We've got border and pipeline patrol customers who want a fixed-wing surveillance drone that takes off and lands vertically, because they have no runway and no catapult. Please design the whole aircraft, plus a stand to prepare it on. It should carry 4.5 kg of stabilised day and night cameras with a clear view of the ground all round. I want 10 hours in the air with the usual camera set and at least 3 minutes of hover per flight. Take-off mass is 32 kg. It must survive 3 g in gusts, 0 to 40 °C and light rain.

The customers' shelter takes a span of 4.6 m, and their van takes nothing longer than 2.6 m, so it has to come apart with hand tools. It must be able to land on firm, short-cut ground away from the stand without hurting the cameras. The crew need to be able to shut everything down both at the aircraft and from a safe distance.

We'll build about 100 a year. I'd like the parts we make ourselves, with their assembly, to stay under €15,000 an aircraft, and tooling under €100,000 in all. Cameras, engine or motors and radios are on a separate budget. Our shop is what you'd expect of a small aircraft maker: composites, woodwork, machining, sheet metal, plastics, printing, wiring and electronics, with the usual outside suppliers for castings, mouldings, extrusions and gears.

**Design reasoning**

**What the flight asks for**

I size lift and structure for 36.4 kg, because the first mass estimate lies above the 32 kg asked for. That is 357 N, or 89 N for each of four rotors. The wing case is 3 g at that mass.

**Decisions**

1. **Separate lift and cruise.** Hovering on four 584 mm rotors takes about 1.04 kW each in ideal air, 4.2 kW in all. A 2.5 hp (1.9 kW) engine cannot do that, and one that could would be far too large for cruise. Batteries alone lose too: 10 hours at 1 kW is 10 kWh, about 50 kg at 0.2 kWh/kg. So four electric rotors lift the aircraft, and a 28 cc petrol engine with a 20 inch pusher propeller flies it. The pusher leaves the nose to the cameras.

2. **Two booms carry the lift units.** They stand 1,228 mm apart, with two rotors on each, 1,056 mm apart. The blade tips clear the wing by over 80 mm. Each motor is rated for 89 N in hover and 142 N at peak, so four peaks give 568 N, 1.6 times the weight. Each boom holds its own 44.4 V, 5.5 Ah supply. A central battery would need about 0.5 kg more copper, in four 16 mm² leads of 0.9 m through the wing.

3. **Hoods that rise, with the blades turning beneath them.** Four bare motors, 72 × 34 mm each, would drag about 3.7 N at 25 m/s, out of the 24 N that 1.0 kW gives at an assumed 60 % propeller efficiency. A sliding hood needs 714 mm of free boom, and only 395 mm lies between the openings. So each hood rises 33 mm on parallel 40 mm links. The tallest blade section then has about 9 mm of air above and below. At 25 m/s, suction of 22 N on a shut hood asks 0.87 N m of a servo rated for 1.2 N m. At 30 m/s it asks 1.25 N m, so the catch magnets' share must be worked out. Open, the links stand upright and carry the hood themselves. Hall sensors and a magnet hub park the blades along the boom.

4. **The nose rolls over.** Hanging down, the turret reaches 242 mm below the fuselage axis. Fixed legs that long would drag all day. Instead the whole nose turns 180°: turret up for landing, down for work.
   - A payload of 4.5 kg at 162 mm needs 7.2 N m. The gear motor gives 1.8 N m × 6 × 0.95 = 10.26 N m, and its brake holds the position.
   - Two 80 × 100 × 10 bearings, 34 mm apart, take about 205 N and 160 N from that payload's overhang at 1 g.
   - The camera ball is balanced, so small direct-drive motors can pan and tilt it.

5. **Wing in three pieces on stock carbon tubes.** Span is 4.12 m and area about 1.08 m².
   - The centre spar is a 75 × 25 × 2 box. Two rotors at peak bend it by 284 N × 0.528 m = 150 N m, or 44 MPa.
   - At an outer joint, 1 g gives 45 N m. The 7075 joiner, 21.8 × 11.8 mm, sees 89 MPa. The outer spar sees about 69 MPa just past the joiner's end.

6. **Two pylons, 172 mm apart.** If one side goes to peak thrust while the other hovers, the wing rolls on its mount with 65 N m. Two pylons take this as 380 N up and down. The screws of a single 10 mm plate would have a lever of only 5 mm, and 13 kN to hold.

7. **Formed plastic shells instead of carbon lay-up.** There are 21 shells per aircraft. At an assumed 6 hours a shell and €50 an hour, laying them by hand would take €6,300 of the €15,000. One-sided forming tools are cheap and the cycle is short. The price is mass, and the check below finds it too high. Foam backs the thin wing and tail skins, and the tubes carry the main loads.

8. **Control surfaces.** An aileron of 718 × 50 mm at 30 m/s needs about 0.2 N m at full throw. Its servo is rated for 0.4 N m. Arm and horn are both 18 mm.

9. **Fuel.** The tank holds 6.3 litres, about 4.6 kg. It sits between the main frames, under the wing, so the balance barely moves as it empties.

**How each family is made**

- Wing, tail, boom and hood skins: vacuum-formed polycarbonate, routed. The fuselage is PET, which petrol does not craze; the nose is ASA. The shapes must draw off one tool.
- Ailerons and ruddervators: polycarbonate profile, sawn and slotted.
- Ribs and formers: laser-cut birch ply, or aluminium where screws bear.
- Frames, pylon plates, brackets, most of the cradle: laser-cut aluminium, bent where needed. The cradle's spine is sawn tube, its feet sawn HDPE.
- Fairings, cowls, yokes, camera ball, hood forks: sintered PA12, which needs no tools.
- Tank: rotationally moulded HDPE.
- Camera ball's cap: investment-cast A356 with fins, as heat sink.
- Roll drive, trunnion, collars: turned, with hobbed gears. Joiners, motor mounts, boom legs and hubs: milled.
- Bought: engine with starter-generator, motors, servos, packs, carbon tubes, bearings, cameras, radio, autopilot.

**Cables and hoses**

- Lift current stays in its boom. One harness climbs each pylon and runs through the wing in nylon conduits.
- Nose cables twist in the bore of the roll spigot. A slip ring serves the pan axis.
- Each firewall cable has its own grommet. A film and sealant shut the fuel bay off from the avionics.
- Two stop lines pass through a flank button and a radio receiver. Opening both cuts lift, engine and servos without a processor. The radio stop also trips a latching relay on the power board, which cuts the main supply.

**Assembly and service**

1. Bolt up the cradle.
2. Join frames, pylon plates and tank; bond them into the lower shell, then close the upper.
3. Fit firewall, landing pads, engine, cooling duct and cowls.
4. Join nose and avionics drawer on the bench; slide them in and fix them with four flank screws. They come out the same way.
5. Build wing and tail on their spars, close them and pour the foam.
6. Equip each keel and screw its two legs under it, close the boom round it and fit the hoods.
7. In the field: eight wing screws, two panel screws and two tail screws.

**Check against the brief**

The model doesn't yet have the stop button's pod, the carbon shells, the aerials moved for them, a way to warm the packs, or rain seals for packs, plugs and boards. These hold up its release, as do the buyer's answers on payload, mass and tank.

- Span 4.6 m: met, 4.12 m.
- Van 2.6 m: met; a boom with its tail tube is 2.28 m.
- Hand tools: met, 12 structural screws and in-line plugs, though the harness plugs are not drawn.
- Take-off mass 32 kg: missed, about 36.4 kg estimated, 0.4 kg of it in the boom legs. Carbon shells are the first way back, for about €6,300 of hand work: the formed ones weigh about 5.8 kg, and 4.3 m² of carbon at an assumed 0.65 kg/m² weighs 2.8 kg, so about 1.4 kg too much stays, and the buyer must say whether it may. The data link's and radio stop's aerials must then move outside the fuselage, as carbon screens them.
- Payload 4.5 kg: missed with a full tank, though the roll drive holds it. The fitted turret weighs about 2 kg; adding the other 2.5 kg means leaving as much fuel behind. Even then the balance moves about 34 mm forward, and the front rotors hover some 5 % above their rating. At 33.4 kg, with carbon shells, they need about 86 N each, which a weighing must confirm. The buyer must say whether 4.7 hours, on the 2.1 kg of fuel left, will do.
- 10 hours: to be tested. It allows 1.0 kW at an assumed 0.45 kg/kWh, and the boom legs take about 0.06 kW of that, the generator 0.15 kW or more at full load. Even the whole 1.0 kW needs a lift-to-drag ratio of about 15 at 25 m/s, so a drag sum must come first.
- 3 minutes of hover: to be tested. At an estimated 81 A a boom, 80 % of the charge lasts 3.3 minutes. Packs at 0 °C give less, so a way to warm them is needed.
- 3 g: to be tested. The joiner reaches 267 MPa, about half its yield, but spars and bonds are unproven. Lift outboard of a pylon bends the centre spar by up to 450 N m, or 131 MPa, before the boom's weight relieves it; its mostly 45° plies must be sized for that.
- Landing away from the stand: to be tested. The turret is safe on top, but the belly clears the ground by only 20 mm. On its pads alone, with the tank empty, about 13 N at a wing tip would tip the aircraft over. So two legs stand under each boom, 614 mm out and level with the pads, which stay to guard the belly: with no fuel, at 31.8 kg, it takes 312 N × 0.614 m / 2.674 m = 72 N, and with carbon shells, at 28.8 kg, 65 N. Four round legs of 169 × 16 mm would drag about 5 N at 25 m/s. These are elliptical, 9 mm thick, and drag about 1.5 N with their rubber pads, at assumed drag coefficients of 0.45 and 0.9. If one leg took the whole weight and slid at a friction of 0.6, it would see about 147 MPa, and the boom's two wing screws, with their lever of 5 mm, would hold 13 kN between them; screws and rib feet must be calculated for that, then proved by landings with drift. The pusher's tips would reach 80 mm below the pads, so the engine starts after lift-off and parks level before touchdown.
- All-round view: turret below the belly, endless pan; to be tested in flight.
- Shutdown: with the rotors still, met at the aircraft, where button, key and arming plugs turn off everything once any ground supply is unplugged. From a distance the circuit does it, but the receiver's range isn't shown and must be tested. The stop lines alone would leave the avionics live, so the radio stop also trips a latching relay through which battery, generator and ground supply all feed the main rail. It is rated for 30 A, against peaks of 12 A, and trips only when both channels of the radio stop open, so that one faulty channel doesn't drop the aircraft. One stuck shut would defeat the stop, so a check of each channel before flight must be added. With any ground supply unplugged, turning the key off and on sets the relay again. Missed at the aircraft while the rotors turn: seen from above, the button lies about 260 mm from a rotor's tip circle, so the radio stop is the one to use while rotors turn. The button must move to a pod on a wing tip, about 1.2 m from the nearest circle, and be pushed inward along the span, so that a push doesn't tip the aircraft; each stop line then needs its own plug at the wing joint, and its way through the panel's foam has to be worked out.
- 0 to 40 °C and rain: to be tested. The camera ball is sealed; the hoods are not, and while they are up rain reaches the packs, so packs, plugs and boards need sealing. Running the cameras in still, hot air must be kept short; a heat sum must say how short.
- Cost and tooling: not costed. Printed parts and stock tubes serve it, but carbon shells would take about €6,300 of the €15,000, and the costing must show room for them. Forming tools or carbon lay-up moulds, tank mould, casting and extrusion dies must be priced against the €100,000.
- Also open: the slim tail tubes flex and cost some tail effect, so control and flutter need calculating; and the tank stays in the bonded fuselage for life, which the buyer must agree to or refuse.

design.py (build123d, millimetres) builds the pieces and their assembly, and ends with product, the parts list, where each made piece names the folder of its shop programs. Its other words: bodies: what moves as one, the first standing still; joins: how the copies of a body hold; joints: a tree, each at 0 in the pose drawn; stops: copies that meet at the end of a range; loops: pins that close a linkage; couples: gears, screws, belts and cables; cables: drawn only; order: each copy with the way it comes from, and how far; show: about six seconds of the product at work; yearly: how many are made in a year; spec: the ratings, loads, sizes and flows of such a product; drives: what moves each axis; tools: tool points with their payload; balances: it walks, flies, swims or balances. Part 1 of 7:

FILE: design.py
"""Twin-boom VTOL surveillance aircraft with rising rotor hoods, on its ground cradle. Port is +x, the nose points to -y."""

import math
from collections import defaultdict
from functools import cache

from build123d import *

# Every screw in a metal thread has a locking patch, and the muffler's have wedge-lock washers
# Spars, keels and tail tubes are stock carbon tubes, with a glass veil that keeps them from the aluminium

GLUE = 0.15  # bond line between a shell and what lies in it
PLAY = 0.3  # of a pin or bearing in a printed or extruded hole
RIM = 0.09  # a shell half ends so far from its parting plane
OVERRUN = 40  # a forming tool runs on so far past a shell's open end
PITCH = {3: 0.5, 4: 0.7, 5: 0.8, 6: 1, 8: 1.25}  # ISO coarse threads
CLEAR = {3: 3.4, 4: 4.5, 5: 5.5, 6: 6.6, 8: 8.4}  # their clearance holes
SLEEVE = {3: (6, 3.2, 23), 4: (7, 4.3, 23), 5: (10, 5.3, 28)}  # outside, bore and length of the spacers that keep a screw from crushing a box tube
PLY = 3
INSERT_D, INSERT_L = 4, 4  # heat-set insert M3
PILOT = 2.3  # for a 2.9 tapping screw
SEAM_T = 0.4  # glass tape, bonded inside a seam between two shell halves

# Wing: y along the chord from the leading edge, z square to it
SPAN, CENTRE_HALF, CHORD = 4120, 895, 300
WING_Y, WING_Z, INCIDENCE, DIHEDRAL = -5, 433, 6, 1
SKIN, SKIN_EDGE = 1, 0.75  # and where it is drawn round the trailing edge and the tip
FAIRING_GAP = 0.5
WING_FOIL = (0.114, 0.03, SKIN, SKIN_EDGE)  # thickness and camber of the room inside the skins: NACA 3412 outside
PANEL = SPAN / 2 - CENTRE_HALF
PANEL_GAP = 0.6
TAPER = 0.044  # of the trailing edge, along the aileron
PLANFORM = [(0, 0, CHORD), (140, 3, CHORD - 140 * TAPER), (305, 10, CHORD - 305 * TAPER), (605, 27, CHORD - 605 * TAPER), (860, 50, CHORD - 860 * TAPER),
            (960, 71, 256), (1055, 101, 247), (1105, 127, 241), (1145, 163, 236), (PANEL, 194, 232)]  # from the panel's root: leading edge, trailing edge
BOX, BOX_WALL = 25, 2  # square tube of the keels
SPAR_Y, SPAR_Z = 105, 9
CENTRE_SPAR_W = 75  # a wide box, which takes the booms' twist
OUTER_SPAR_H, OUTER_SPAR_WALL, OUTER_SPAR_Z, OUTER_SPAR_L = 15, 1.5, 5.5, 875
JOINER_IN, JOINER_OUT, JOINER_LOCK, JOINER_PLAY, GUIDE_WALL = 100, 110, 45, 0.2, 1.2
JOINER, JOINER_H, JOINER_DEEP = (size - 2 * wall - JOINER_PLAY for size, wall in ((BOX, OUTER_SPAR_WALL), (OUTER_SPAR_H, OUTER_SPAR_WALL), (BOX, BOX_WALL)))
JOINER_HOLES, JOINER_HOLE_D = [(-90, 0), (-75, 0), (-60, 0), (-28, 0)], 12  # lighten it
FOAM_BAYS = {"Centre": (156, 386), "Middle": (434, 588), "Outer": (640, 832)}  # between ribs that dam the foam; screws and cables come in between the bays
HARD_RIB_NOSE, HARD_RIB_TAIL, HARD_RIB_WINDOW = 30, 22, ((173, 8), (46, 13))
WING_PIN, WING_PLUG, WING_DUCT = (40, 5.5), (176, 8), (210, 6.7)  # holes in the ribs
CONDUIT, CONDUIT_END = (12, 11), 3  # outside and bore of the tubes that keep a cable way through the foam, and how far they pass a rib
POUR_D, VENT_D = 8, 3  # holes in the lower skins, filled before painting
BAY_POURS, BAY_VENTS = [(20, 35), (20, 175)], [(-12, 25), (-12, 265)]  # from a bay's inner and outer end, ahead of the spar and behind it
PANEL_POURS, PANEL_VENTS = [(30, 55), (30, 145), (560, 60), (560, 150), (900, 170)], [(125, 265), (425, 45), (425, 195), (880, 75), (880, 235), (1130, 195)]
CORE_NOSE, CORE_TAIL = 3, 0.95  # foam and ribs begin so far behind the leading edge, and end at this share of the chord; a bead of glue seals the rest
HARD_RIB, WING_FOOT_Z, WING_FOOT = 10, 402, 10
FRONT_BOLT, PYLON_BOLT, BOOM_BOLT = (51, 442), (205, 417), (168, 417)  # y and seat height of the M5 wing screws
WHIP, WHIP_FOOT = (-410, 80), (12, 6.2)
PATCH = [((62, 40), 0), ((57, 36), 2.5), ((42, 25), 4.5)]  # a flat antenna's sizes and their heights
BLISTER_Y, WING_ANTENNA_OUTLET = 120, (10, 131)

# Control surfaces and their servos
SURFACE_CHORD, SURFACE_GAP, COVE = 50, 1, 3.2
AILERON_S, AILERON_L, AILERON_R, AILERON_Z = 140, 720, 6.3, 4.1
METAL_RIB = 3
SERVO_BAY, HINGE_RIB_TAIL = (305, 385), 36  # along and behind the hinge line: ribs that keep the foam from servo and aileron
HINGE_ROD, ROD_SEAT, LUG_T, LUG_R, LUG_SLOT = 3, 10, 4, 3.2, 5  # each surface turns on a rod that two lugs steady
LUG_SLOT_END, LUG_FOOT = LUG_R + 1, (7.5, 20, 1.2)
ARM, PUSHROD, PUSHROD_L = 18, 65, 42  # arm and horn are equal, so servo and surface turn alike
ROD_END_L, JAM_NUT = 18, (5.5, 1.5)  # a thin nut locks each rod end
HORN_T, HORN_X, HORN_SCREW_Y, HORN_SCREW_L, HORN_FOOT = 6, 10, (9.5, 19), 16, (3, 25)
HORN_SPACER, HORN_SPACER_HOLE = (5, 3.2, 12), 5.1  # bonded through both faces, it takes the screw's squeeze
PROFILE_WALL, PROFILE_WEB_Y, PROFILE_HOLLOW = 0.7, 26, 43
SERVO_X, SERVO_W, SERVO_EARS, EAR_T = (-28, 8), 15, (-31.5, 11.5), 2.5
ARM_Z, ARM_T, BALL_W = 9, 4, 5
AILERON_SERVO_Z, TAIL_SERVO_Z = 3, -5  # above the hinge line
SERVO_HATCH, ARM_SLOT = (2, -73.5, 50, 59), (14, -62, 16, 34)  # centres from the servo's rib, and sizes
COVER_LAP, COVER_T = 5, 1
TAPE = 0.4  # foam tape holds covers and antennas on the skins

# Booms: z from the boom's axis
BOOM_X, BOOM_Z, BOOM_SHELL = 614, 320, 1.2
BOOM_SIZES = [(-803, 3, 3, 2), (-797, 12, 14, 2), (-770, 24, 29, 2.1), (-730, 31, 40, 2.2), (-670, 36, 48, 2.3), (-520, 40, 55, 2.3), (800, 40, 55, 2.3),
              (900, 37, 49, 2.3), (1000, 32, 39, 2.2), (1100, 26, 29, 2.1), (1200, 20, 20, 2), (1300, 15.5, 15.5, 2), (1385, 12.6, 12.6, 2), (1412, 12.6, 12.6, 2)]  # y, half width, half height, fullness
BOOM_ROWS = [(y, w, -h, h, 0, n, n) for y, w, h, n in BOOM_SIZES]
BOOM_SIDE_ROWS = [(y, h, -w, w, 0, n, n) for y, w, h, n in BOOM_SIZES]  # lying on its side, as a half is formed
BOOM_END, BOOM_HALF = BOOM_SIZES[-1][0], max(size[1] for size in BOOM_SIZES)
KEEL_TOP, KEEL_ENDS = -25, (-520, 840)
KEEL_Z = KEEL_TOP - BOX / 2
LANE, LANE_WINDOW = (18, -32.5), (57, 10)  # cables run on both sides of the keel, through a window in each former
ROTOR_Y = (-388, 668)
SILL, HOOD_GAP, TRIM_R = 9, 1.2, 6  # the edge of the openings, and the hoods' play in them
OPENINGS = [(-770, -56, (54, 10), (22, 22)), (339, 1034, (22, 22), (70, 15))]  # from y, to y, and the run and rise of each end's curve
LINK, SWING = 40, 80
HOOD_SHIFT, HOOD_LIFT = LINK * math.sin(math.radians(SWING)), LINK * (1 - math.cos(math.radians(SWING)))
ROCKER_Y, ROCKER_Z = 318, -13  # from the rotor toward the wing
ROCKER_T, ROCKER_HALF, ROCKER_WEB, ROCKER_OFFSET, HORN_HOLES = 3, 24, (24, 31), 11.5, 7.5
STRUTS = [(-724, -13), (986, 15)]  # lower pivots
STRUT_T, STRUT_W, PIVOT, FORK, FORK_W = 8, 10, 4, 8.5, 16
BUSH_D, BUSH_EYE = 9, 14  # a rubber bush in the strut's upper eye takes up the hood's growth with heat
CATCH, CATCH_D, CATCH_GAP, MAGNET = (20, 20), 9, 0.1, (6, 3)  # magnets hold the shut hood's far end on the bay floor: across, and inward from the eye
HOOD_SERVO_X, HOOD_SERVO_W, HOOD_SERVO_EARS, HOOD_SERVO_FACE = (-30.3, 10.1), 20, (-34.85, 14.65), 9.5
SHOULDER_L = 6
MOUNT_Y, MOUNT_W, MOUNT_T, MOUNT_LIP, MOUNT_SCREWS = (-42, 58), 48, 6, 3, (-36, 36)
MOTOR_D, MOTOR_H, MOTOR_HOLES = 72, 34, 34  # four M4 on a square of 34
MOTOR_Z = KEEL_TOP + MOUNT_T
HUB_L, HUB_W, HUB_T, HUB_LIP, HUB_LIP_L, MAGNET_R = 96, 36, 4, 3, 20, 42
PROP_HUB, PROP_HUB_T, PROP_PILOT, PROP_PCD = (30, 44), 10, 10, 22  # four M3 on a circle of 22
LIFT_BLADE = [(9, 20, 8, 0, 5), (30, 26, 6, 8, 5.2), (55, 35, 4.6, 17, 6.3), (100, 48, 4.5, 19, 6.5), (160, 44, 3.6, 14, 6.5), (225, 33, 2.6, 10, 6.8), (272, 21, 1.8, 8.5, 7), (292, 8, 1, 8, 7)]  # radius, chord, thickness, angle, height
SENSOR_Y, SENSOR_POST, SENSOR_HOLES, HALL_X = 47, 28, [(-10, 5), (10, 5)], 2.5
PACK, PACK_Y, PACK_STRAPS, TRAY_T = (62, 200, 26), 162, (-55, 55), 1
PACK_SOCKET = (20.3, 17)  # across, and width
ESC, ESC_Y, ESC_HOLES = (48, 70, 16), -90, (10, 28)  # its screws keep away from the keel's mouth
SWITCH, SWITCH_Y, SWITCH_HOLES = (58, 46, 20), 0, (-15, 15)
FORMER_Y = (-517, -436, 29, 186, 716)
BOOM_BOARD_Y, BOARD_BOSS, TRAY_SCREWS = 246, 10, (-20, 20)
BOOM_FITTINGS = {"Arming socket": ((12, 14), 30, 24, 22), "Charge socket": ((62, 10), 22, 18, 20)}  # y and z on the starboard flank, head, stem and its length
BOOM_HATCH, BOOM_HATCH_Z, BOOM_HATCH_T, BOOM_HATCH_TAPE = (96, 36), 16, 1.7, 0.2  # in that flank, over the board
BOOM_SEAMS, BOOM_SEAM_W = {"Nose seam tape": (-700, -525, -1), "Belly seam tape": (805, 1250, -1), "Crown seam tape": (1045, 1250, 1)}, 16  # from y, to y, side
SERVO_FRAME_SCREWS, INSERT_BOSS, KEY_HOLE = (-15, 35), 8, 8.5  # a key reaches each unit's screws through the belly
FLOOR_Z, FLOOR_T, FLOOR_Y = 4, 2, [(-762, -425), (705, 1024)]  # the floors of the rotor bays
LIGHT_Y, LIGHT_Z = -29, -6
BOOM_SLOT_Y, NOTCH_D, NOTCH_Z, KEEL_DUCTS, KEEL_DUCT_D = (22, 224), 20, 61, [(4.5, 303), (0, 803)], 10
TUBE_D, TUBE_WALL, TUBE_ENDS, TUBE_SLOPE, TUBE_CENTRED = 22, 2, (812, 1475), 1, 1395  # the tail tube is straight, and meets the boom's axis in its mouth
SOCKET_L, CHEEK_T, CHEEK_Y, CHEEK_FOOT = 70, 2, (756, 795), -45  # two cheeks tie its socket to the keel's flanks
COLLAR_D, COLLAR_L, COLLAR_SLEEVE_D, COLLAR_SLEEVE_L = 32, 14, 25, 30
COLLAR_Y = BOOM_END + 0.5

# Pylons
PYLON_X, PYLON_T, PYLON_HALF = 86, 10, 9
PYLON_SECTION = [(0, 0), (7, 0.5), (28, 0.88), (70, 1), (120, 1), (170, 1), (215, 0.9), (255, 0.5), (285, 0.08)]  # y, share of the half width
PYLON_POCKET = [(2.5, 9), (5.6, 22), (7.6, 70), (7.6, 92), (PYLON_T / 2 + GLUE, 95), (PYLON_T / 2 + GLUE, 111), (7.6, 114), (7.6, 170), (6.2, 220), (4.6, 243)]  # half width, y; its waist is bonded to the plate
BOOM_FLARE = [(-14, 12), (-4, 6.5), (2, 3), (10, 0.8), (20, 0), (60, 0)]  # height above the shell, extra half width
BODY_FLARE = [(-16, 10), (-6, 8.6), (0, 6.2), (6, 3), (14, 0.8), (26, 0), (98, 0)]
BOOM_FOOT_Z, BODY_FOOT_Z, BODY_FOOT_FALL = 55, 115, (0.3, 0.03)  # the shells under the pylons, and their fall outward and aft
BOOM_PLATE_Y, BOOM_PLATE_SCREWS, BOOM_DUCT_Y = (32, 183), (42, 82, 133, 173), 203
PYLON_PLATE_Z, PYLON_SCREW_Z, PYLON_DUCT_Y = 74, (82, 100), 231

# Tail: each panel has x toward its root, y along the chord and z out of its upper face
TAIL_Y, TAIL_PITCH, TAIL_SLOPE, TAIL_CHORD = 1440, 7, 37, 188
TAIL_SKIN, TAIL_SKIN_EDGE = 0.8, 0.6
TAIL_FOIL = (0.08, 0, TAIL_SKIN, TAIL_SKIN_EDGE)
TAIL_ENDS = (-706, -40)  # of the skins and the ruddervator
TAIL_HINGE_Y, RUDDER_R = TAIL_CHORD - SURFACE_CHORD, 4.9
TAIL_SPAR_D, TAIL_SPAR_WALL, TAIL_SPAR_Y, TAIL_SPIGOT, TAIL_SOCKET = 10, 1, 30, 10, 22
TAIL_SERVO_X, TAIL_RIB_X = -138, (-168, -430, -692)  # the ribs dam the foam
TAIL_POURS, TAIL_VENTS = [(-20, 70)], [(15, 14), (15, 110)]  # from a bay's ends
TAIL_WINDOW = (-143, 65, 44, 58)  # centre and size, under the blister
POD_ROWS = [(0, 15, -15, 15, 0, 2, 2), (30, 15.5, -16.5, 15.5, 0, 2, 2), (60, 14.5, -18, 13, -3, 2, 2), (120, 10, -24.5, -2, -13.5, 2, 2), (170, 5, -28.5, -17.5, -23, 2, 2), (200, 1.5, -29, -25, -27, 2, 2)]

# Fuselage: z from the roll axis. Rows: y, half width, bottom, top, widest line, fullness below and above
BODY_Z, DRAFT = 226, 1.5
NOSE_ROWS = [(-636, 14, 22, 50, 36, 2, 2), (-626, 34, 2, 64, 33, 2, 2.1), (-590, 63, -28, 81, 25, 2.1, 2.4), (-530, 90, -59, 92, 13, 2.3, 2.9),
             (-450, 112, -85, 96, 5, 2.5, 3.3), (-350, 126, -102, 98, 1, 2.8, 3.5), (-258, 131, -110, 99.6, 0, 3, 3.5)]
BODY_ROWS = [(-255, 131, -99, 112, 0, 3.5, 3.4), (-150, 133, -106, 121, 0, 3.5, 3.7), (0, 133, -110, 122, 0, 3.5, 3.8), (130, 132, -106, 121, 0, 3.4, 3.8),
             (250, 126, -95, 119, 0, 3.3, 3.6), (375, 114, -76, 116, 0, 3.1, 3.3)]
COWL_ROWS = [(375.5, 114, -76, 116, 0, 3.1, 3.3), (460, 102, -58, 114, 12, 2.9, 3), (540, 84, -34, 109, 28, 2.6, 2.6), (595, 63, -14, 100, 40, 2.2, 2.2), (623, 48, -3, 93, 45, 2, 2)]
BODY_FRONT, BODY_REAR = BODY_ROWS[0][0], BODY_ROWS[-1][0]
SHELL, PRINT_WALL, NOSE_SHELL, COWL_WALL = 1.5, 2, 1.5, 1.5
BULKHEAD_T, FRAME_T, FRAME_W, FRAME_Y = 3, 8, 8, (0, 194)
RING_T, RING_W, RING_LUG, RING_SILL = 8, 5, 6.5, -58  # the nose and the power unit are screwed to a ring in each end of the shells
RING_SCREWS = [(s * x, z) for s in (1, -1) for x, z in ((22, 105), (104.5, 25), (45, -66))]  # hold the firewall
FLANK_SCREW_X, FLANK_SCREW_Z, FLANK_SCREW_HOLE = 127, (28, -21), 8.5  # two screws in each flank hold the nose and the avionics drawer
NOSE_LUG_X, NOSE_LUG_Z, NOSE_LUG_SCREWS = (108, 120), (-28, 35), (17, -10)  # they go into a lug behind the front bulkhead
LONGERON_D, LONGERON_WALL, LONGERON_LUG = 8, 1, 7.5  # they tie each ring to its frame
LONGERONS = [[(s * x, z) for s in (1, -1) for x, z in pair] for pair in (((113, 52), (111, -52)), ((40, 104), (92, -42)))]
BODY_SEAMS, BODY_SEAM_W = {"Front seam tape": (-243, -7), "Middle seam tape": (7, 187), "Rear seam tape": (201, 359)}, 20
PEG_D, PEG_Z, PEG_SEAT, PEG_L, PEG_LUG = 10, -24, 125, 22, 28
PEG_SHANK_D, PEG_SHANK_L, PEG_STUD = 6, 12, 8  # a plain shank in a reamed seat takes the bending, an M4 stud keeps it in
PAD, PAD_STUD, PAD_LEG, PAD_LUG, SOLE_Z = (25, 15), 10, 8, 18, -130  # five rubber landing pads on hexagon legs, their soles level
PAD_LEGS = {"Front leg": ((90, -90), 20), "Middle leg": ((90, -90), 30), "Rear leg": ((0,), 40)}  # x and length, under the two frames and the engine ring
BOOM_LEG_Y, BOOM_LEG_BOLTS, BOOM_LEG_FOOT = (62, 153), (-20, 20), (54, 25, 5)  # two more pads stand under each boom, on legs that the pylon plate's screws hold: foot along, across and thick
BOOM_LEG_L = BOOM_Z + KEEL_TOP - BOX - BODY_Z - SOLE_Z - PAD[1]
BOOM_LEG_ROWS = [(9, 14, 4), (4.6, 14, 14), (4.5, 9, BOOM_LEG_L)]  # half thickness, half chord, distance below the keel
DRAIN_D, DRAIN_Y = 5, (-10, 14, 180, 208)  # in the belly
HATCH, HATCH_Y, HATCH_SCREWS = (140, 170), -105, [(x, y) for x in (-42, 42) for y in (-77, 77)]
BACK_ANTENNA_Y, ANTENNA_OUTLET, COAX_HOLE = (-192, -112), 12, 8  # two low antennas on the fuselage's back
FITTINGS = {  # y and z on the flank, head, stem and its length
    "Static port": ((-140, 22), 10, 4, 12), "Ground socket": ((-187, -31), 16, 12, 16), "Tank vent": ((90, -25), 9, 4, 8), "Bay vent": ((323, -39), 10, 6, 8),
    "Master switch": ((-187, -30), 24, 19, 26), "Stop button": ((-110, -28), 22, 16, 24), "Fuel coupling": ((250, -30), 20, 14, 20)}  # the last three to starboard
TANK, TANK_WALL = (228, 184, 168), 2.5
TANK_Y = sum(FRAME_Y) / 2
TANK_STRAPS, TANK_PORTS, TANK_VENT_Y = (-35, 35), [(40, -74), (-40, -74), (60, 50)], 62  # outlet, the port that fills and drains, and the return; the vent is in the roof
TANK_PORT_D, TANK_STEM, BUSHING_LIP, SQUEEZE = 12, 8, 1.5, 0.4  # the bushings' 2.4 walls are squeezed by a sixth
PICK_UP, PICK_UP_TUBE = (7.5, 24), (4, 60)  # a felt strainer on a tube reaches the middle of the tank's floor
VAPOUR_WALL_T, FRAME_DUCT, FRAME_DUCT_D = 0.5, (63, 94), 24  # a film on the front frame shuts the fuel bay off from the avionics
SEALED_WAYS = {"harness": (68, 93, 5), "power": (60, 99, 5), "aerial": (56, 91, 2), "engine": (67, 100, 4)}  # x, z and size of the cables that pass it; the last to port only
DECK_Z, DECK_HALF, SHEET_T, TAB_H, DECK_SCREW, DECK_PIN = 70, 90, 2, 18, (45, 82), (4, 16)  # avionics deck
DECK_PIN_HOLE = 3.97
UNITS = {  # size, place on the deck, side of the deck, tapped holes
    "Radio": ((60, 90, 20), (-52, -145), -1, [(0, -30), (0, 30)]),
    "Transponder": ((44, 50, 16), (-56, -218), 1, [(-14, 0), (14, 0)]),
    "Satellite receiver": ((50, 32, 18), (10, -226), 1, [(-16, 0), (16, 0)]),
    "Stop receiver": ((50, 28, 14), (32, -187), 1, [(-16, 0), (16, 0)]),
    "Starter switch": ((44, 24, 16), (-62, -86), -1, [(-14, 0), (14, 0)]),
    "Backup battery": ((100, 32, 36), (30, -150), 1, [(-40, 0), (40, 0)])}
AUTOPILOT, AUTOPILOT_Y, AUTOPILOT_HOLES = (100, 56, 26), -40, [(x, y) for x in (-40, 40) for y in (-17, 17)]
POWER_BOARD_AT, BOARD_T, BOARD_SPACER = (32, -148), 1.6, 6  # it hangs under the deck, with its sockets toward the hatch
STOP_RELAY, STOP_RELAY_AT = (28, 28, 22), (-8, -7)  # on that board
BOARDS = {"Power board": ((90, 124), (82, 116)), "Boom board": ((56, 96), (48, 88)), "Nose board": ((112, 44), (104, 36))}  # size and hole pattern
SENSOR_BOARD = (28, 20)
PLUGS = {  # where each cable is plugged in
    "Power board": {"generator": (-24, 54), "engine": (-39, 11), "battery": (8, 54), "autopilot": (27, 56), "reserve": (21, 8), "port wing": (-39, 34), "starboard wing": (39, 34), "ground": (-38, -14),
                    "radio": (40, 5), "starter": (40, 16), "stop A": (40, -6), "stop B": (40, -14), "remote A": (-40, -31), "remote B": (-40, -43), "nose": (39, -36), "transponder": (22, -57), "receiver": (6, -57)},
    "Boom board": {"harness": (-7, -43), "aileron": (12, -43), "front hood": (23, -30), "light": (23, 6), "rear hood": (23, 30), "front rotor": (-23, -30), "switch": (-23, -6), "rear rotor": (-23, 32), "tail": (0, 43)},
    "Nose board": {"harness": (0, 16), "motor": (-20.5, 16), "pitot": (-20, -16), "slip ring": (0, -16), "pan": (20, -16)},
    "Park sensor board": {"boom board": (-3, -1), "controller": (3, -1)}}
PLUG_H = 6
BUFFER = 15  # rubber buffer 15 x 15 M4
FITTING_FLOOR, STOP_TRAVEL = 6, 3
STOP_GUARD = (24, 27, 10)  # bore, outside and height of the collar round the stop's mushroom
KEY_COLLAR = (17.6, 2)  # it keeps the master switch's key in

# Nose roll
ROLL_BORE, ROLL_OD, ROLL_W = 80, 100, 10  # thin-section bearings 61816
MODULE, WHEEL_TEETH, PINION_TEETH, BACKLASH = 1, 132, 22, 0.08
GEAR_CENTRES = MODULE * (WHEEL_TEETH + PINION_TEETH) / 2
HOUSING_Y, HOUSING_L, HOUSING_D, HOUSING_FLANGE, HOUSING_PCD, WHEEL_W, HOUSING_LAND = -273, 44, 106, 128, 119, 8, 96
HOUSING_HOLES, BEARING_SPACER_D, NUT_DRAW = (116, 8), 84, 0.5  # lightening holes; the ring nut clamps the inner rings on a spacer, short of the spigot's shoulder
NOSE_WALL_Y, NOSE_WALL_T = -284, 6
SPIGOT_FLANGE, SPIGOT_PCD, SPIGOT_PILOT, SPIGOT_BORE, SPIGOT_SHOULDER, SPIGOT_THREAD, SPIGOT_PITCH = 108, 96, 76, 68, 85, 76, 1.5
RING_NUT_D, RING_NUT_L, SPANNER_PIN = 92, 12, 3
ROLL_MOTOR_D, ROLL_MOTOR_L, ROLL_MOTOR_PCD, ROLL_SHAFT = 32, 95, 26, 6
PINION_W, PINION_HUB_D, PINION_HUB_L = 10, 14, 6
NOSE_SCREW_Z, SHELF_SCREW, SHELF_SCREW_RISE = 65, (-359, -11), 0.25  # these heads bear at one edge on the sloping flank
NOSE_WASHER = (10, 3.2, 1)
SHELF_T, SHELF_TAB, NOSE_BOARD_Y = 3, (64, 82), -352
PITOT_Z, PITOT_D, PITOT_L, FERRULE_L, FERRULE_D = 36, 10, 133, 9, 16

# Gimbal: z from the shelf
TURRET_Y, TURRET_R, WELL_R, TILT_Z = -392, 80, 100, 162
BALL_R, BALL_HALF, BALL_SIDE, BALL_SPLIT, BALL_GAP = 78, 51, 5, 28, 1
YOKE_BOTTOM, YOKE_LIP, YOKE_CORNER = 24, 116, 26
FOOT_R, GIMBAL_PLATE, PAN_PLATE_D, YOKE_SCREW_R = 89, 4, 150, 66
PAN_MOTOR_D, PAN_MOTOR_H, PAN_PCD, SLIP_RING_D = 70, 26, 50, 20
PAN_Z = BUFFER + GIMBAL_PLATE + PAN_MOTOR_H
TILT_MOTOR_D, TILT_MOTOR_H, TILT_PCD = 48, 19, 30
BENCH_Y, BENCH_T, BENCH_SCREWS = 22, 3, [(x, z) for x in (-41.5, 41.5) for z in (-51, 51)]
WINDOWS = {"Zoom window": ((21, -67, 34), 25), "Thermal window": ((-24, -74, 0), 20), "Laser window": ((38, -68, 0), 4.5), "Pointer window": ((37, -67, -16), 4.5), "Day window": ((17, -75, -10), 9)}  # direction, radius
ZOOM_FLAT = 20.5  # from the large window's middle to its straight lower edge
BEZEL = (45, 37.6, 1.5)  # outside, bore and thickness of the black ring that guards the soft thermal window
PURGE_SCREW, YOKE_PLUG, FLUSH_SEAT = (0, -14, 77), (65, -29, 37), (6.5, 2.8, 10)  # directions of the sunk screws on the ball's crown and the yoke's cheeks; seat, its depth, and boss
BALL_NOTCH, BALL_NOTCH_AT = (5, 3), (15, 56)  # two in each rim, beside the crown
CAMERAS = {"Zoom camera": ("Zoom window", 44, 38, 68), "Thermal camera": ("Thermal window", 40, 36, 82), "Day camera": ("Day window", 26, 13, 89)}  # window, body, lens barrel, length
RANGER_X, RANGER_FOOT, RANGER_HEAD, RANGER_L, RANGER_LENS = (30, 43), (-32, -12), (-21, 5), (36, 72, 80), 7  # range finder behind the two small windows
RANGER_SCREWS, BENCH_DUCT = [(36, -17), (36, -27)], (36, 0)
VIDEO, VIDEO_Z, VIDEO_SCREWS, GAP_PAD = (60, 40, 16), -30, [(-14, 0), (14, 0)], (54, 34, 1.5)  # the video processor lies behind the bench, its lid against the cap
CAP_WALL, CAP_FINS, CAP_FIN_T, CAP_FIN_ROOT, CAP_POST, SEAL_T, SEAL_SQUEEZE = 1.8, (-34, -17, 0, 17, 34), 1.5, 0.8, 14, 1, 0.2  # the cap is the ball's heat sink, and is sealed to it
TRIM, TRIM_ARM, TRIM_ANGLE = (40, 15, 10), 69, 30  # a trim weight lies so far from the tilt axis, and so far forward of straight down

CRANK_Z, FIREWALL_Y, FIREWALL_T, FIREWALL_HALF = 45, 368, 2.5, 100
ENGINE_BUFFER, BUFFER_SQUARE, ENGINE_PLATE_T, ENGINE_Y, ENGINE_SQUARE = 20, 90, 4, 452, 50
ENGINE_PLATE_Y = FIREWALL_Y + FIREWALL_T + ENGINE_BUFFER
CYLINDER_Y, HEAD_Z, HEAD_SQUARE, GENERATOR_Y = 48, 100, 32, 96
DRIVER_Y, SPINNER_D, SPINNER_L, BACKPLATE_T, PUSHER_HUB_T, PROP_WASHER_T = 174, 92, 62, 3, 18, 4
SHAFT_L, SPINNER_SCREW, PUSHER_BORE = 38, 56, 8.1
PUSHER_BLADE = [(10, 24, 14, 0, 9), (40, 23, 9, 26, 9), (80, 30, 6, 26, 9), (130, 34, 4.6, 18, 9), (185, 28, 3.4, 13, 9), (230, 17, 2.2, 10, 9), (256, 4, 1, 9, 9)]
COWL_SCREW_Y, COWL_SCREW_Z, COWL_TIE = 386, (-2, 52), (597, 82)
SHROUD_T, SHROUD_BEND, SHROUD_SPACER = 1.2, 3, (8, 4.3, 7)  # sheet, inside radius, and the four spacers on the cylinder's head
SHROUD_Y, SHROUD_ROOF, SHROUD_HALF, SHROUD_FOOT = (470, 560), 30, 47, 90
SCOOP_AT, SCOOP_PITCH, SCOOP_L, SCOOP_ROOF, SCOOP_LAP, SCOOP_SCREWS = (474, 151.6), 28, 45, 26, (492, 122), [(477, 98), (484, 120)]
COWL_INLET_X, COWL_INLET_Y, COWL_INLET = 24, 415, (30, 56)  # lets cooling air in below
FLAP_Y, FLAP_Z, FLAP_HALF, FLAP_T, FLAP_ROOF, FLAP_ENDS, FLAP_LIP = 578, 132, 27.5, 1.5, 22, (-10, 28), 18
BRACKET_Y, BRACKET_SCREWS = (536, 560), [(-12, 548), (12, 548)]
FLAP_SERVO_AT, FLAP_ROD_L, SERVO_POST_T, SERVO_POST_Z, SERVO_POST_SCREWS = (434, 86), 120, 6, (73, 100), (77, 96)  # the servo stands in the cold air ahead of the cylinder
MUFFLER_AXIS, MUFFLER_D, MUFFLER_Y, EXHAUST_Z = (56, -14), 44, (0, 80), 33
TAIL_PIPE_AT, TAIL_PIPE_D, TAIL_PIPE_WALL, TAIL_PIPE_L = (62, 70, -37), 14, 0.8, 72
LOCK_WASHER = (9, 5.4, 1.8)
AIR_FILTER, AIR_FILTER_NECK, THROTTLE_MOUTH = (38, 27), (30, 9, 5), (24, 44)  # element; neck, and how far it grips; the throttle body's diameter and length
THROTTLE_Y, INJECTOR_Y, THROTTLE_HOLES = -28, -11, [(0, -19), (0, 19)]
FIREWALL_UNITS = {  # size, place on the firewall, tapped holes
    "Engine controller": ((60, 62, 22), (0, 45), [(0, -22), (0, 22)]),
    "Ignition module": ((56, 34, 26), (0, -36), [(-18, 0), (18, 0)]),  # on the engine's side; the others are on the tank's
    "Lift pump": ((30, 40, 34), (63, -30), [(0, -12), (0, 12)]),
    "Fuel pump": ((30, 56, 40), (-70, 45), [(0, -18), (0, 18)]),
    "Header tank": ((40, 60, 90), (68, 45), [(0, -18), (0, 18)])}
FIREWALL_DUCTS, DUCT_D = {"starter": ((0, -4), 5), "throttle": ((-20, -4), 3), "ignition": ((20, -4), 3), "flap": ((0, 96), 3)}, 10  # each cable has a grommet that closes on it
FUEL_FILTER_AT, FUEL_FILTER, FILTER_NECK, FILTER_NUT, BARB = (-72, 4), (16, 30), (10, 1, 8), (14, 4), (3.5, 8)  # its threaded neck takes the fuel through the firewall

# Cradle
CRADLE_HALF, CRADLE_DECK_Y, CRADLE_TOP, CRADLE_FLANGE = 150, (-286, -36), 48, 32
SPINE, SPINE_Y, SPINE_BOLT_X, DECK_BOLT_Y = (100, 30, 2), (-280, 405), 35, (-250, -60)
CROSS_W, CROSS_T, FOOT_BAR_W, FOOT_BAR_Y = 70, 10, 20, 392
A_FRAME_X, A_FRAME_T, A_FRAME_LEG, A_FRAME_BOLTS = 140, 10, 17, (-26, 26)
NOTCH_LEAN, NOTCH_PLAY = 20, 0.6  # the notches lean forward, so the aircraft cannot tip about one pair of pegs
FOOT, FOOT_X, FOOT_Y, FOOT_BOLTS = (70, 60, CRADLE_TOP), 110, (-251, FOOT_BAR_Y + 20), [(-20, -20), (20, -20)]

# Frames that the pieces are placed in
WING = Pos(0, WING_Y, WING_Z) * Rot(-INCIDENCE, 0, 0)
OUTER = Pos(CENTRE_HALF + PANEL_GAP, 0, 0) * Rot(0, -DIHEDRAL, 0)  # port panel, in the wing
AILERON = Pos(AILERON_S, CHORD - AILERON_S * TAPER - SURFACE_CHORD, AILERON_Z) * Rot(0, 0, -math.degrees(math.atan(TAPER)))  # hinge line, in the panel
AILERON_SERVO_X = AILERON_L / 2 - HORN_X
BOOMS = [Pos(x, 0, BOOM_Z) for x in (BOOM_X, -BOOM_X)]
STATIONS = [Pos(0, ROTOR_Y[0], 0), Pos(0, ROTOR_Y[1], 0) * Rot(0, 0, 180)]  # in a boom; +y is toward the wing
TAIL = Pos(0, TAIL_Y, BOOM_Z) * Rot(-TAIL_PITCH, 0, 0)
FIN = Pos(BOOM_X, 0, 0) * Rot(0, TAIL_SLOPE, 0)  # port panel, in the tail
BODY = Pos(0, 0, BODY_Z)
GIMBAL = BODY * Pos(0, TURRET_Y, 0)
BALL = GIMBAL * Pos(0, 0, TILT_Z)
ENGINE = BODY * Pos(0, ENGINE_Y, CRANK_Z)
OVER = Rot(0, 180, 0)  # upside down, y kept
TO_PORT, TO_STARBOARD = Location(Plane.YZ), Location(Plane((0, 0, 0), (0, 1, 0), (-1, 0, 0)))  # z along +x or -x
AHEAD, ASTERN = Rot(90, 0, 0), Rot(-90, 0, 0)  # z along -y or +y
UP, DOWN = (Align.CENTER, Align.CENTER, Align.MIN), (Align.CENTER, Align.CENTER, Align.MAX)


# ---------------------------------------------------------------- Curves and bodies

def curve(table, x):
    """The table's other columns at x, on smooth curves that never overshoot; straight on beyond its ends."""
    steps = [b[0] - a[0] for a, b in zip(table, table[1:])]
    k = min(max(sum(row[0] <= x for row in table) - 1, 0), len(steps) - 1)
    t, out = (x - table[k][0]) / steps[k], []
    for c in range(1, len(table[0])):
        rates = [(b[c] - a[c]) / h for a, b, h in zip(table, table[1:], steps)]
        inner = [3 * (g + h) / ((2 * h + g) / p + (h + 2 * g) / q) if p * q > 0 else 0 for p, q, g, h in zip(rates, rates[1:], steps, steps[1:])]
        slopes = [1.5 * rates[0] - inner[0] / 2, *inner, 1.5 * rates[-1] - inner[-1] / 2]
        a, b, p, q = table[k][c], table[k + 1][c], slopes[k] * steps[k], slopes[k + 1] * steps[k]
        out.append(a + p * t if t < 0 else b + q * (t - 1) if t > 1 else (1 + 2 * t) * (1 - t) ** 2 * a + t * (1 - t) ** 2 * p + t * t * (3 - 2 * t) * b + t * t * (t - 1) * q)
    return out


def stations(table, first, last, step=45):
    """Places for loft sections from first to last: closer where the table's rows are closer."""
    marks = [first, *(row[0] for row in table if first + 4 < row[0] < last - 4), last]
    counts = [max(2 if b - a < 45 else 3, math.ceil((b - a) / step)) for a, b in zip(marks, marks[1:])]
    return [a + (b - a) * k / n for a, b, n in zip(marks, marks[1:], counts) for k in range(n)] + [last]


def row_at(rows, y, wall=0.0, square=True):
    """A body's row at y, moved inward by wall. square keeps its y; else it slides along the surface's normal, as a round nose needs."""
    row, ahead, behind = curve(rows, y), curve(rows, y - 0.05), curve(rows, y + 0.05)
    slopes = [(b - a) / 0.1 for a, b in zip(ahead[:3], behind[:3])]
    slide = 0 if square else wall * slopes[0] / math.hypot(1, slopes[0])
    return (y + slide, *(v + s * slide - way * wall * math.hypot(1, s) for v, s, way in zip(row, slopes, (1, -1, 1))), *row[3:])


def arch(half, high, n, draft=0.0, count=16):
    """Points (across, up) at even steps over half a superellipse whose sides lean in by draft."""
    lean, turns = math.tan(math.radians(draft)) * high, [k * math.pi / 720 for k in range(721)]
    rises = [math.sin(t) ** (2 / n) if 0 < k < 720 else 0 for k, t in enumerate(turns)]
    fine = [((half - lean * r) * math.copysign(abs(math.cos(t)) ** (2 / n), math.cos(t)), high * r) for t, r in zip(turns, rises)]
    run = [0]
    for a, b in zip(fine, fine[1:]):
        run.append(run[-1] + math.dist(a, b))
    points = [fine[0]]
    for k in range(1, count):
        i = next(i for i, s in enumerate(run) if s >= run[-1] * k / count)
        t = (run[i] - run[-1] * k / count) / (run[i] - run[i - 1])
        points.append(tuple(b + (a - b) * t for a, b in zip(fine[i - 1], fine[i])))
    return points + [fine[-1]], run[-1] / count


def arch_edge(y, half, mid, high, n, draft):
    points, step = arch(half, abs(high), n, draft)
    way, lean = math.copysign(1, high), math.tan(math.radians(draft))
    ends = [Vector(-lean, 0, way * s).normalized() * step for s in (1, -1)]
    return Edge.make_spline([Vector(x, y, mid + way * z) for x, z in points], ends, parameters=list(range(len(points))), scale=False)


def closed(edge, *corners):
    """The edge, closed by straight lines through the corners."""
    points = [edge @ 1, *map(Vector, corners), edge @ 0]
    return Wire([edge, *(Edge.make_line(a, b) for a, b in zip(points, points[1:]))])


def ring(row, draft=0.0):
    y, half, bottom, top, mid, n_below, n_above = row
    return Wire([arch_edge(y, half, mid, top - mid, n_above, draft), arch_edge(y, half, mid, bottom - mid, n_below, draft)])


def hull(rows, first, last, wall=0.0, draft=0.0):
    """A smooth body along y, or with wall the room inside it."""
    return Solid.make_loft([ring(row_at(rows, y, wall, False), draft) for y in stations(rows, first, last)])


def half_hull(rows, first, last, side=1, wall=0.0, draft=0.0):
    """The upper (1) or lower (-1) half of a body, crown up, or with wall the room under it."""
    wires, rim = [], 0 if wall else RIM
    for station in stations(rows, first, last):
        y, half, bottom, top, mid, n_below, n_above = row_at(rows, station, wall, False)
        high, n = (top - mid, n_above) if side > 0 else (mid - bottom, n_below)
        wires.append(closed(arch_edge(y, half, mid + rim, high - rim, n, draft)))
    return Solid.make_loft(wires)


def frame_face(rows, y, thick, wall, draft=0.0):
    """The outline, laid flat, of a plate that is bonded across a shell at y."""
    a, b = (row_at(rows, y + s * thick / 2, wall + GLUE) for s in (-1, 1))
    return Face(ring((0, *(a if a[1] * (a[3] - a[2]) < b[1] * (b[3] - b[2]) else b)[1:]), draft).rotate(Axis.X, -90))


def on_hull(rows, y, z, side=1, draft=0.0):
    """The place on a body's port (1) or starboard (-1) flank at y and z, with z pointing out."""
    def flank(y, z):
        _, half, bottom, top, mid, n_below, n_above = row_at(rows, y)
        high, n = (top - mid, n_above) if z > mid else (mid - bottom, n_below)
        return side * (half - math.tan(math.radians(draft)) * abs(z - mid)) * (1 - (abs(z - mid) / high) ** n) ** (1 / n)
    return Location(Plane((flank(y, z), y, z), z_dir=(side, side * (flank(y - 0.5, z) - flank(y + 0.5, z)), side * (flank(y, z - 0.5) - flank(y, z + 0.5)))))


def seam_tape(rows, first, last, width, shell, draft=0.0):
    """Tape under the crown of rows, where two shell halves meet."""
    def across(y, wall):
        _, half, _, top, _, _, n = row_at(rows, y, wall)
        return [Vector(x, y, (top - math.tan(math.radians(draft)) * abs(x)) * (1 - (abs(x) / half) ** n) ** (1 / n)) for x in (width * k / 4 for k in range(-2, 3))]

    wires = []
    for y in stations(rows, first, last):
        outer, inner = (Edge.make_spline(across(y, shell + GLUE + t), parameters=list(range(5))) for t in (0, SEAM_T))
        wires.append(Wire([outer, Edge.make_line(outer @ 1, inner @ 1), inner, Edge.make_line(inner @ 0, outer @ 0)]))
    with BuildPart() as tape:
        add(Solid.make_loft(wires))
    return tape.part


def naca(f):
    """Half the thickness of a NACA four-digit section, in thicknesses, at the share f of its chord."""
    return 5 * (0.2969 * f ** 0.5 - 0.126 * f - 0.3516 * f ** 2 + 0.2843 * f ** 3 - 0.1036 * f ** 4)


def room(foil, lead, trail, y, side):
    """How far the room inside a wing reaches above (1) or below (-1) its chord plane at y."""
    thickness, camber, skin, edge = foil
    length = trail - lead - skin - edge
    f = min(max((y - lead - skin) / length, 0), 1)
    return RIM + length * (thickness * naca(f) + side * camber * (1 - ((f - 0.4) / (0.4 if f < 0.4 else 0.6)) ** 2))


def foil_points(foil, lead, trail, side, offset=0.0, sweep=0.0, count=20):
    """Points (y, height) along one side of that room, moved outward by offset. sweep: the leading edge's slope in plan."""
    points, (skin, edge) = [], foil[2:]
    for k in range(count + 1):
        y = lead + skin + (trail - lead - skin - edge) * (k / count) ** 2
        rise = room(foil, lead, trail, y + 0.01, side) - room(foil, lead, trail, y - 0.01, side)
        angle = math.atan2(rise, 0.02) if k else math.pi / 2
        out = offset * math.hypot(1, sweep * math.sin(angle))
        points.append((y - out * math.sin(angle), room(foil, lead, trail, y, side) + out * math.cos(angle)))
    return points


def foil_edge(x, points, side=1):
    return Edge.make_spline([Vector(x, y, side * h) for y, h in points], parameters=list(range(len(points))))


def foil_room(x, foil, lead, trail, side, offset=0.0):
    """The section of the room under one skin, crown up."""
    return closed(foil_edge(x, foil_points(foil, lead, trail, side, offset)))


def skin_wire(x, foil, lead, trail, side, sweep=0.0):
    """The section of one skin, crown up."""
    inside, outside = (foil_edge(x, foil_points(foil, lead, trail, side, offset, sweep)) for offset in (0, foil[2]))
    tail = Vector(x, trail, RIM)
    return Wire([outside, Edge.make_three_point_arc(outside @ 1, tail + Vector(0, -0.2, 0.6) * foil[2], tail), Edge.make_line(tail, inside @ 1), inside, Edge.make_line(inside @ 0, outside @ 0)])


def foil_face(foil, chord, offset):
    """A whole wing section across x, offset outward from the room inside."""
    upper, lower = (foil_edge(0, foil_points(foil, 0, chord, side, offset), side) for side in (1, -1))
    tail = Vector(0, chord + offset - foil[2], 0)
    return Face(Wire([upper, Edge.make_line(upper @ 1, tail), Edge.make_line(tail, lower @ 1), lower, Edge.make_line(lower @ 0, upper @ 0)]))


def rib_face(reach, first, last):
    """A rib's outline from first to last; reach(u, side) gives the room above and below."""
    edges = []
    for side in (1, -1):
        along = [first + (last - first) * (k / 16) ** 1.7 for k in range(17)]
        edges.append(Edge.make_spline([Vector(u, side * (reach(u, side) - GLUE * math.hypot(1, reach(u + 0.5, side) - reach(u - 0.5, side)))) for u in along]))
    upper, lower = edges
    return Face(Wire([upper, Edge.make_line(upper @ 1, lower @ 1), lower, Edge.make_line(lower @ 0, upper @ 0)]))


def centre_room(y, side):
    return room(WING_FOIL, 0, CHORD, y, side)


def tail_room(y, side):
    return room(TAIL_FOIL, 0, TAIL_CHORD, y, side)


def panel_room(x, u, side):
    """The room in an outer panel, x along the aileron's hinge line and u behind it, from that line's height."""
    p = (AILERON * Pos(x, u, 0)).position
    return room(WING_FOIL, *curve(PLANFORM, p.X), p.Y, side) - side * AILERON_Z


@cache
def wing_block():
    """The centre wing and a gap round it, as it lies in the product: fairings are cut to it."""
    return Solid.extrude(foil_face(WING_FOIL, CHORD, SKIN + FAIRING_GAP).moved(Pos(-CENTRE_HALF, 0, 0)), (2 * CENTRE_HALF, 0, 0)).moved(WING)


def grid(across, along):
    return [(x * across / 2, y * along / 2) for x in (-1, 1) for y in (-1, 1)]


def bolt_circle(diameter, count, start=0.0):
    return [(diameter / 2 * math.cos(a), diameter / 2 * math.sin(a)) for a in (math.radians(start + 360 * k / count) for k in range(count))]


# ---------------------------------------------------------------- Features

def hole(places, d, depth, above=0.0):
    """Holes that go down from each place."""
    with Locations(*[(p if isinstance(p, Location) else Pos(*p)) * Pos(0, 0, above) for p in places]):
        Cylinder(d / 2, depth + above, align=DOWN, mode=Mode.SUBTRACT)


def tapped(places, d, depth, above=0.0):
    """Blind tapped holes: the drill goes three pitches deeper than the thread."""
    hole(places, d, depth, above)
    hole(places, d - PITCH[d], depth + 3 * PITCH[d])


def insert_seat(places):
    """Seats for heat-set inserts, with room for the screw's tip."""
    hole(places, INSERT_D, INSERT_L)
    hole(places, CLEAR[3], INSERT_L + 3)


def boss(places, d, height):
    with Locations(*places):
        Cylinder(d / 2, height, align=UP)


def block(x, y, z, mode=Mode.ADD):
    """A box between two values on each axis."""
    with Locations((sum(x) / 2, sum(y) / 2, sum(z) / 2)):
        Box(abs(x[1] - x[0]), abs(y[1] - y[0]), abs(z[1] - z[0]), mode=mode)


def turned(points):
    """A piece of revolution about z from its outline (radius, z)."""
    revolve(Face(Wire.make_polygon([(r, 0, z) for r, z in points])), Axis.Z)


def flange(place, width, thick, height=0.0, outline=None):
    """A sheet's flange, bent up at an inside radius of one thickness. place: where the flat ends, x outward. outline: across and up from the sheet's underside."""
    edge = Face(Wire.make_polygon([(0, -width / 2, 0), (0, width / 2, 0), (0, width / 2, thick), (0, -width / 2, thick)]))
    outline = outline or Face(Wire.make_polygon([(-width / 2, 2 * thick), (width / 2, 2 * thick), (width / 2, height), (-width / 2, height)]))
    add(Solid.revolve(edge, 90, Axis((0, 0, 2 * thick), (0, -1, 0))).moved(place))
    add(Solid.extrude(outline.moved(Location(Plane.YZ.offset(thick))), (thick, 0, 0)).moved(place))

def channel(roof, half, ends, wall):
    """Sheet bent twice by 45 degrees on each side, roof down on z = 0. wall: the rest of a side's outline in y and z, from its front end round to its rear."""
    t, lean, knee = SHROUD_T, SHROUD_T * math.tan(math.pi / 8), half - roof + SHROUD_BEND
    with BuildSketch(Plane.XZ.offset(-ends[0])) as section:
        corners = [(roof, 0), (half, half - roof), (half - t, half - roof + lean), (roof - lean, t)]
        Polygon((0, 0), *corners[:2], (half, knee), (half - t, knee), *corners[2:], (0, t), align=None)
        for corner, radius in zip(corners, (SHROUD_BEND + t, SHROUD_BEND + t, SHROUD_BEND, SHROUD_BEND)):
            fillet(section.vertices().sort_by_distance((*corner, 0))[0], radius)
    extrude(section.sketch, ends[1] - ends[0], dir=(0, 1, 0))
    extrude(Face(Wire.make_polygon([(half - t, y, z) for y, z in ((ends[0], knee), *wall, (ends[1], knee))])), t, dir=(1, 0, 0))
    mirror(about=Plane.YZ)


def gear_face(teeth, turn=0.0):
    """Involute spur teeth of 20 degrees, the first of them turned from +x by turn."""
    pitch, angle = MODULE * teeth / 2, math.radians(20)
    base, root, tip = pitch * math.cos(angle), pitch - 1.25 * MODULE, pitch + MODULE

    def at(r, k, side):
        a = math.acos(min(base / r, 1))
        half = (math.pi * MODULE / 2 - BACKLASH) / (2 * pitch) + math.tan(angle) - angle - math.tan(a) + a
        return Vector(r, 0).rotate(Axis.Z, turn + 360 * k / teeth + side * math.degrees(half))
    edges, low = [], max(base, root)
    for k in range(teeth):
        for side in (-1, 1):
            edges.append(Edge.make_three_point_arc(at(low, k, side), at(pitch, k, side), at(tip, k, side)))
            edges += [Edge.make_line(at(root, k, side), at(low, k, side))] if low > root else []
        edges += [Edge.make_line(at(tip, k, -1), at(tip, k, 1)), Edge.make_line(at(root, k, 1), at(root, k + 1, -1))]
    return Face(Wire(edges))


# ---------------------------------------------------------------- Standard parts

def socket(top, across_flats, depth):
    extrude(Face(Wire.make_polygon([(x, y, top) for x, y in bolt_circle(across_flats / math.cos(math.pi / 6), 6)])), depth, dir=(0, 0, -1), mode=Mode.SUBTRACT)


def shank(d, length):
    return [(0, -length), (0.39 * d, -length), (d / 2, 0.12 * d - length)]


@cache
def make_cap_screw(d, length):  # ISO 4762
    head, key = {3: (5.5, 2.5), 4: (7, 3), 5: (8.5, 4), 6: (10, 5)}[d]
    with BuildPart() as screw:
        turned([*shank(d, length), (d / 2, 0), (head / 2, 0), (head / 2, 0.9 * d), (0.45 * head, d), (0, d)])
        socket(d, key, 0.55 * d)
    return screw.part


@cache
def make_button_screw(d, length):  # ISO 7380
    head, key = {3: (5.7, 2), 4: (7.6, 2.5), 5: (9.5, 3), 6: (10.5, 4)}[d]
    with BuildPart() as screw:
        turned([*shank(d, length), (d / 2, 0), (head / 2, 0), (head / 2, 0.08 * d), (0.45 * head, 0.22 * d), (0.24 * head, 0.55 * d), (0, 0.55 * d)])
        socket(0.55 * d, key, 0.35 * d)
    return screw.part


@cache
def make_tapping_screw(length):  # 2.9, pan head
    with BuildPart() as screw:
        turned([(0, -length), (0.3, -length), (1.45, 2.3 - length), (1.45, 0), (2.75, 0), (2.75, 1.4), (1.8, 2.4), (0, 2.4)])
        socket(2.4, 2, 1.3)
    return screw.part


@cache
def make_shoulder_screw(shoulder, thread):
    with BuildPart() as screw:
        turned([*shank(3, shoulder + thread), (1.5, -shoulder), (PIVOT / 2, -shoulder), (PIVOT / 2, 0), (3.5, 0), (3.5, 3), (0, 3)])
        socket(3, 2, 1.6)
    return screw.part


@cache
def make_threaded_rod(d, length):  # also a set screw
    with BuildPart() as rod:
        turned([*shank(d, length), (d / 2, 0), (0, 0)])
    return rod.part


@cache
def make_dowel(d, length):  # ISO 2338
    with BuildPart() as pin:
        Cylinder(d / 2, length, align=UP)
        chamfer(pin.edges().filter_by(GeomType.CIRCLE), d / 10)
    return pin.part


@cache
def make_lock_nut(d):  # ISO 10511
    flats, hexagon, height = {3: (5.5, 2.4, 4), 4: (7, 3.2, 5), 5: (8, 4.7, 6.2), 6: (10, 5.2, 6.8), 8: (13, 6.8, 9.2)}[d]
    with BuildPart() as nut:
        with BuildSketch():
            RegularPolygon(flats / 2, 6, major_radius=False)
        extrude(amount=hexagon)
        Cylinder(0.45 * flats, height, align=UP)
        Hole(d / 2)
    return nut.part


@cache
def make_thin_nut():  # ISO 4035 M3
    with BuildPart() as nut:
        with BuildSketch():
            RegularPolygon(JAM_NUT[0] / 2, 6, major_radius=False)
        extrude(amount=JAM_NUT[1])
        Hole(1.5)
    return nut.part


@cache
def make_sleeve(outside, bore, length, align=UP):  # inserts, spacers and bearing rings
    with BuildPart() as sleeve:
        Cylinder(outside / 2, length, align=align)
        Hole(bore / 2)
    return sleeve.part


@cache
def make_buffer(size, d, stud):
    """Rubber buffer with a stud below and a tapped hole above."""
    with BuildPart() as buffer:
        turned([*shank(d, stud), (d / 2, 0), (size / 2, 0), (size / 2, 2), (size / 2 - 1, size / 2), (size / 2, size - 2), (size / 2, size), (0, size)])
        hole([(0, 0, size)], d, d + 1)
    return buffer.part


@cache
def make_landing_pad():
    r, height = PAD[0] / 2, PAD[1]
    with BuildPart() as pad:
        turned([*shank(5, PAD_STUD), (2.5, 0), (r, 0), (r, 2), (r - 2, height - 3), (r - 5, height), (0, height)])
    return pad.part


@cache
def make_hexagon(flats, length, bore, depth, stud=0):
    """A nut, or with a stud below a spacer bolt."""
    with BuildPart() as hexagon:
        with BuildSketch():
            RegularPolygon(flats / 2, 6, major_radius=False)
        extrude(amount=length)
        if stud:
            turned([*shank(bore, stud), (bore / 2, 0), (0, 0)])
        hole([(0, 0, length)], bore, depth)
    return hexagon.part


def make_fitting(name):
    """A part that is set into a shell from outside."""
    _, head, stem, length = {**FITTINGS, **BOOM_FITTINGS}[name]
    with BuildPart() as fitting:
        turned([(0, -length), (stem / 2, -length), (stem / 2, FAIRING_GAP), (head / 2, FAIRING_GAP), (head / 2 - 1, 1.8), (stem / 2 - 1.2, 1.8), (stem / 2 - 1.2, FITTING_FLOOR - length), (0, FITTING_FLOOR - length)])
        if name == "Master switch":
            hole([(0, 0, FITTING_FLOOR - length)], KEY_COLLAR[0] + 0.1, 0, KEY_COLLAR[1] + 0.05)
        if name == "Stop button":
            bore, outside, height = STOP_GUARD
            turned([(stem / 2, FAIRING_GAP), (outside / 2, FAIRING_GAP), (outside / 2, height), (bore / 2, height), (bore / 2, 1.8), (stem / 2, 1.8)])
    return fitting.part


def make_knob(name):
    """What a hand works in a fitting: the master switch's key, the stop's mushroom or the arming plug."""
    _, head, stem, length = {**FITTINGS, **BOOM_FITTINGS}[name]
    r, floor, gap = stem / 2 - 1.23, FITTING_FLOOR - length, STOP_TRAVEL if name == "Stop button" else 0
    with BuildPart() as knob:
        turned([(0, floor + gap), (r, floor + gap), (r, 2 + gap), (head / 2 - 1, 2 + gap), (head / 2 - 1, 4 + gap), (head / 2 - 4, 6 + gap), (0, 6 + gap)])
        if name == "Master switch":
            boss([(0, 0, floor)], *KEY_COLLAR)
        if not gap:
            block((3 - head / 2, head / 2 - 3), (-2, 2), (6, 15))
            fillet(knob.edges().filter_by(Axis.Y).group_by(Axis.Z)[-1], 4)
    return knob.part


def make_unit(size, holes, d=3, depth=6):
    """A boxed unit that stands on z = 0, with tapped holes in its base and a socket at one end."""
    with BuildPart() as unit:
        Box(*size, align=UP)
        fillet(unit.edges().filter_by(Axis.Z), 3)
        chamfer(unit.faces().sort_by(Axis.Z)[-1].edges(), 1)
        if holes:
            hole([Pos(x, y, 0) * OVER for x, y in holes], d, depth)
        block((-7, 7), (size[1] / 2 - 2, size[1] / 2), (size[2] / 2 - 3, size[2] / 2 + 3), Mode.SUBTRACT)
    return unit.part


def make_deck_unit(name):
    return make_unit(UNITS[name][0], UNITS[name][3])


def make_radio():
    """Its dipole hangs inside the fuselage"""
    with BuildPart() as radio:
        add(make_deck_unit("Radio"))
        boss([(18, 0, UNITS["Radio"][0][2])], 8, 80)
    return radio.part


def make_firewall_unit(name):
    return make_unit(FIREWALL_UNITS[name][0], FIREWALL_UNITS[name][2])


def make_strap(corners):
    """A strap of 20 x 1.2 drawn tight round the corners (x, y, radius), which run anticlockwise."""
    runs = [math.atan2(b[1] - a[1], b[0] - a[0]) - math.acos((a[2] - b[2]) / math.dist(a[:2], b[:2])) for a, b in zip(corners, corners[1:] + corners[:1])]
    loops = []
    for extra in (1.2, 0):
        arcs = [Edge.make_circle(r + extra, Plane((x, y, 0)), math.degrees(a), math.degrees(b)) for (x, y, r), a, b in zip(corners, runs[-1:] + runs, runs)]
        loops.append(Wire(arcs + [Edge.make_line(a @ 1, b @ 0) for a, b in zip(arcs, arcs[1:] + arcs[:1])]))
    with BuildPart() as strap:
        extrude(Face(loops[0], loops[1:]), 10, both=True)
    return strap.part


def blade_section(r, chord, thick, angle, z, hand):
    shares = [((k / 8) ** 2, math.copysign(1, k)) for k in range(-8, 9)]
    points = [Vector(hand * (f - 0.5) * chord, 0, side * (thick * naca(f) + 0.15 * f)) for f, side in shares]
    return closed(Edge.make_spline(points, parameters=list(range(17)))).moved(Pos(0, r, z) * Rot(0, hand * angle, 0))


def make_propeller(blade, hand, hub, hub_t, bore, holes=()):
    """Two blades along y; hand 1 leads anticlockwise, and a positive blade angle lifts toward +z."""
    sections = [blade_section(r, *curve(blade, r), hand) for r in (blade[0][0] + (blade[-1][0] - blade[0][0]) * k / 16 for k in range(17))]
    with BuildPart() as propeller:
        with BuildSketch():
            SlotOverall(hub[1], hub[0], 90)
        extrude(amount=hub_t)
        with Locations(Rot(0, 0, 0), Rot(0, 0, 180)):
            add(Solid.make_loft(sections))
        hole([(0, 0, hub_t)], bore, hub_t, 1)
        if holes:
            hole([(x, y, hub_t) for x, y in holes], CLEAR[3], hub_t, 1)
    return propeller.part


@cache
def make_board(size, holes):
    with BuildPart() as board:
        with BuildSketch():
            RectangleRounded(*size, 2)
            with Locations(*holes):
                Circle(1.6, mode=Mode.SUBTRACT)
        extrude(amount=BOARD_T)
    return board.part


def make_circuit_board(name):
    return make_board(BOARDS[name][0], tuple(grid(*BOARDS[name][1])))


def make_sensor_board():
    return make_board(SENSOR_BOARD, tuple(SENSOR_HOLES))


def make_stop_relay():
    with BuildPart() as relay:
        Box(*STOP_RELAY, align=UP)
        chamfer(relay.faces().sort_by(Axis.Z)[-1].edges(), 1)
    return relay.part


# ---------------------------------------------------------------- Wing

WING_BOLTS = [(s * x, *bolt) for x, rear in ((PYLON_X, PYLON_BOLT), (BOOM_X, BOOM_BOLT)) for s in (1, -1) for bolt in (FRONT_BOLT, rear)]
TALL = (-40, 40)  # right through a wing
WING_DUCTS = [(s * x, y) for x, y in ((PYLON_X, PYLON_DUCT_Y), (BOOM_X, BOOM_DUCT_Y)) for s in (1, -1)]


def foam_holes(pours, vents):
    """Where the foam is poured through a lower skin, and where the air leaves."""
    for places, d in ((pours, POUR_D), (vents, VENT_D)):
        hole([(x, y, TALL[1]) for x, y in places], d, TALL[1])


def centre_skin(side):
    return Solid.make_loft([skin_wire(CENTRE_HALF * k / 4, WING_FOIL, 0, CHORD, side) for k in range(-4, 5)])
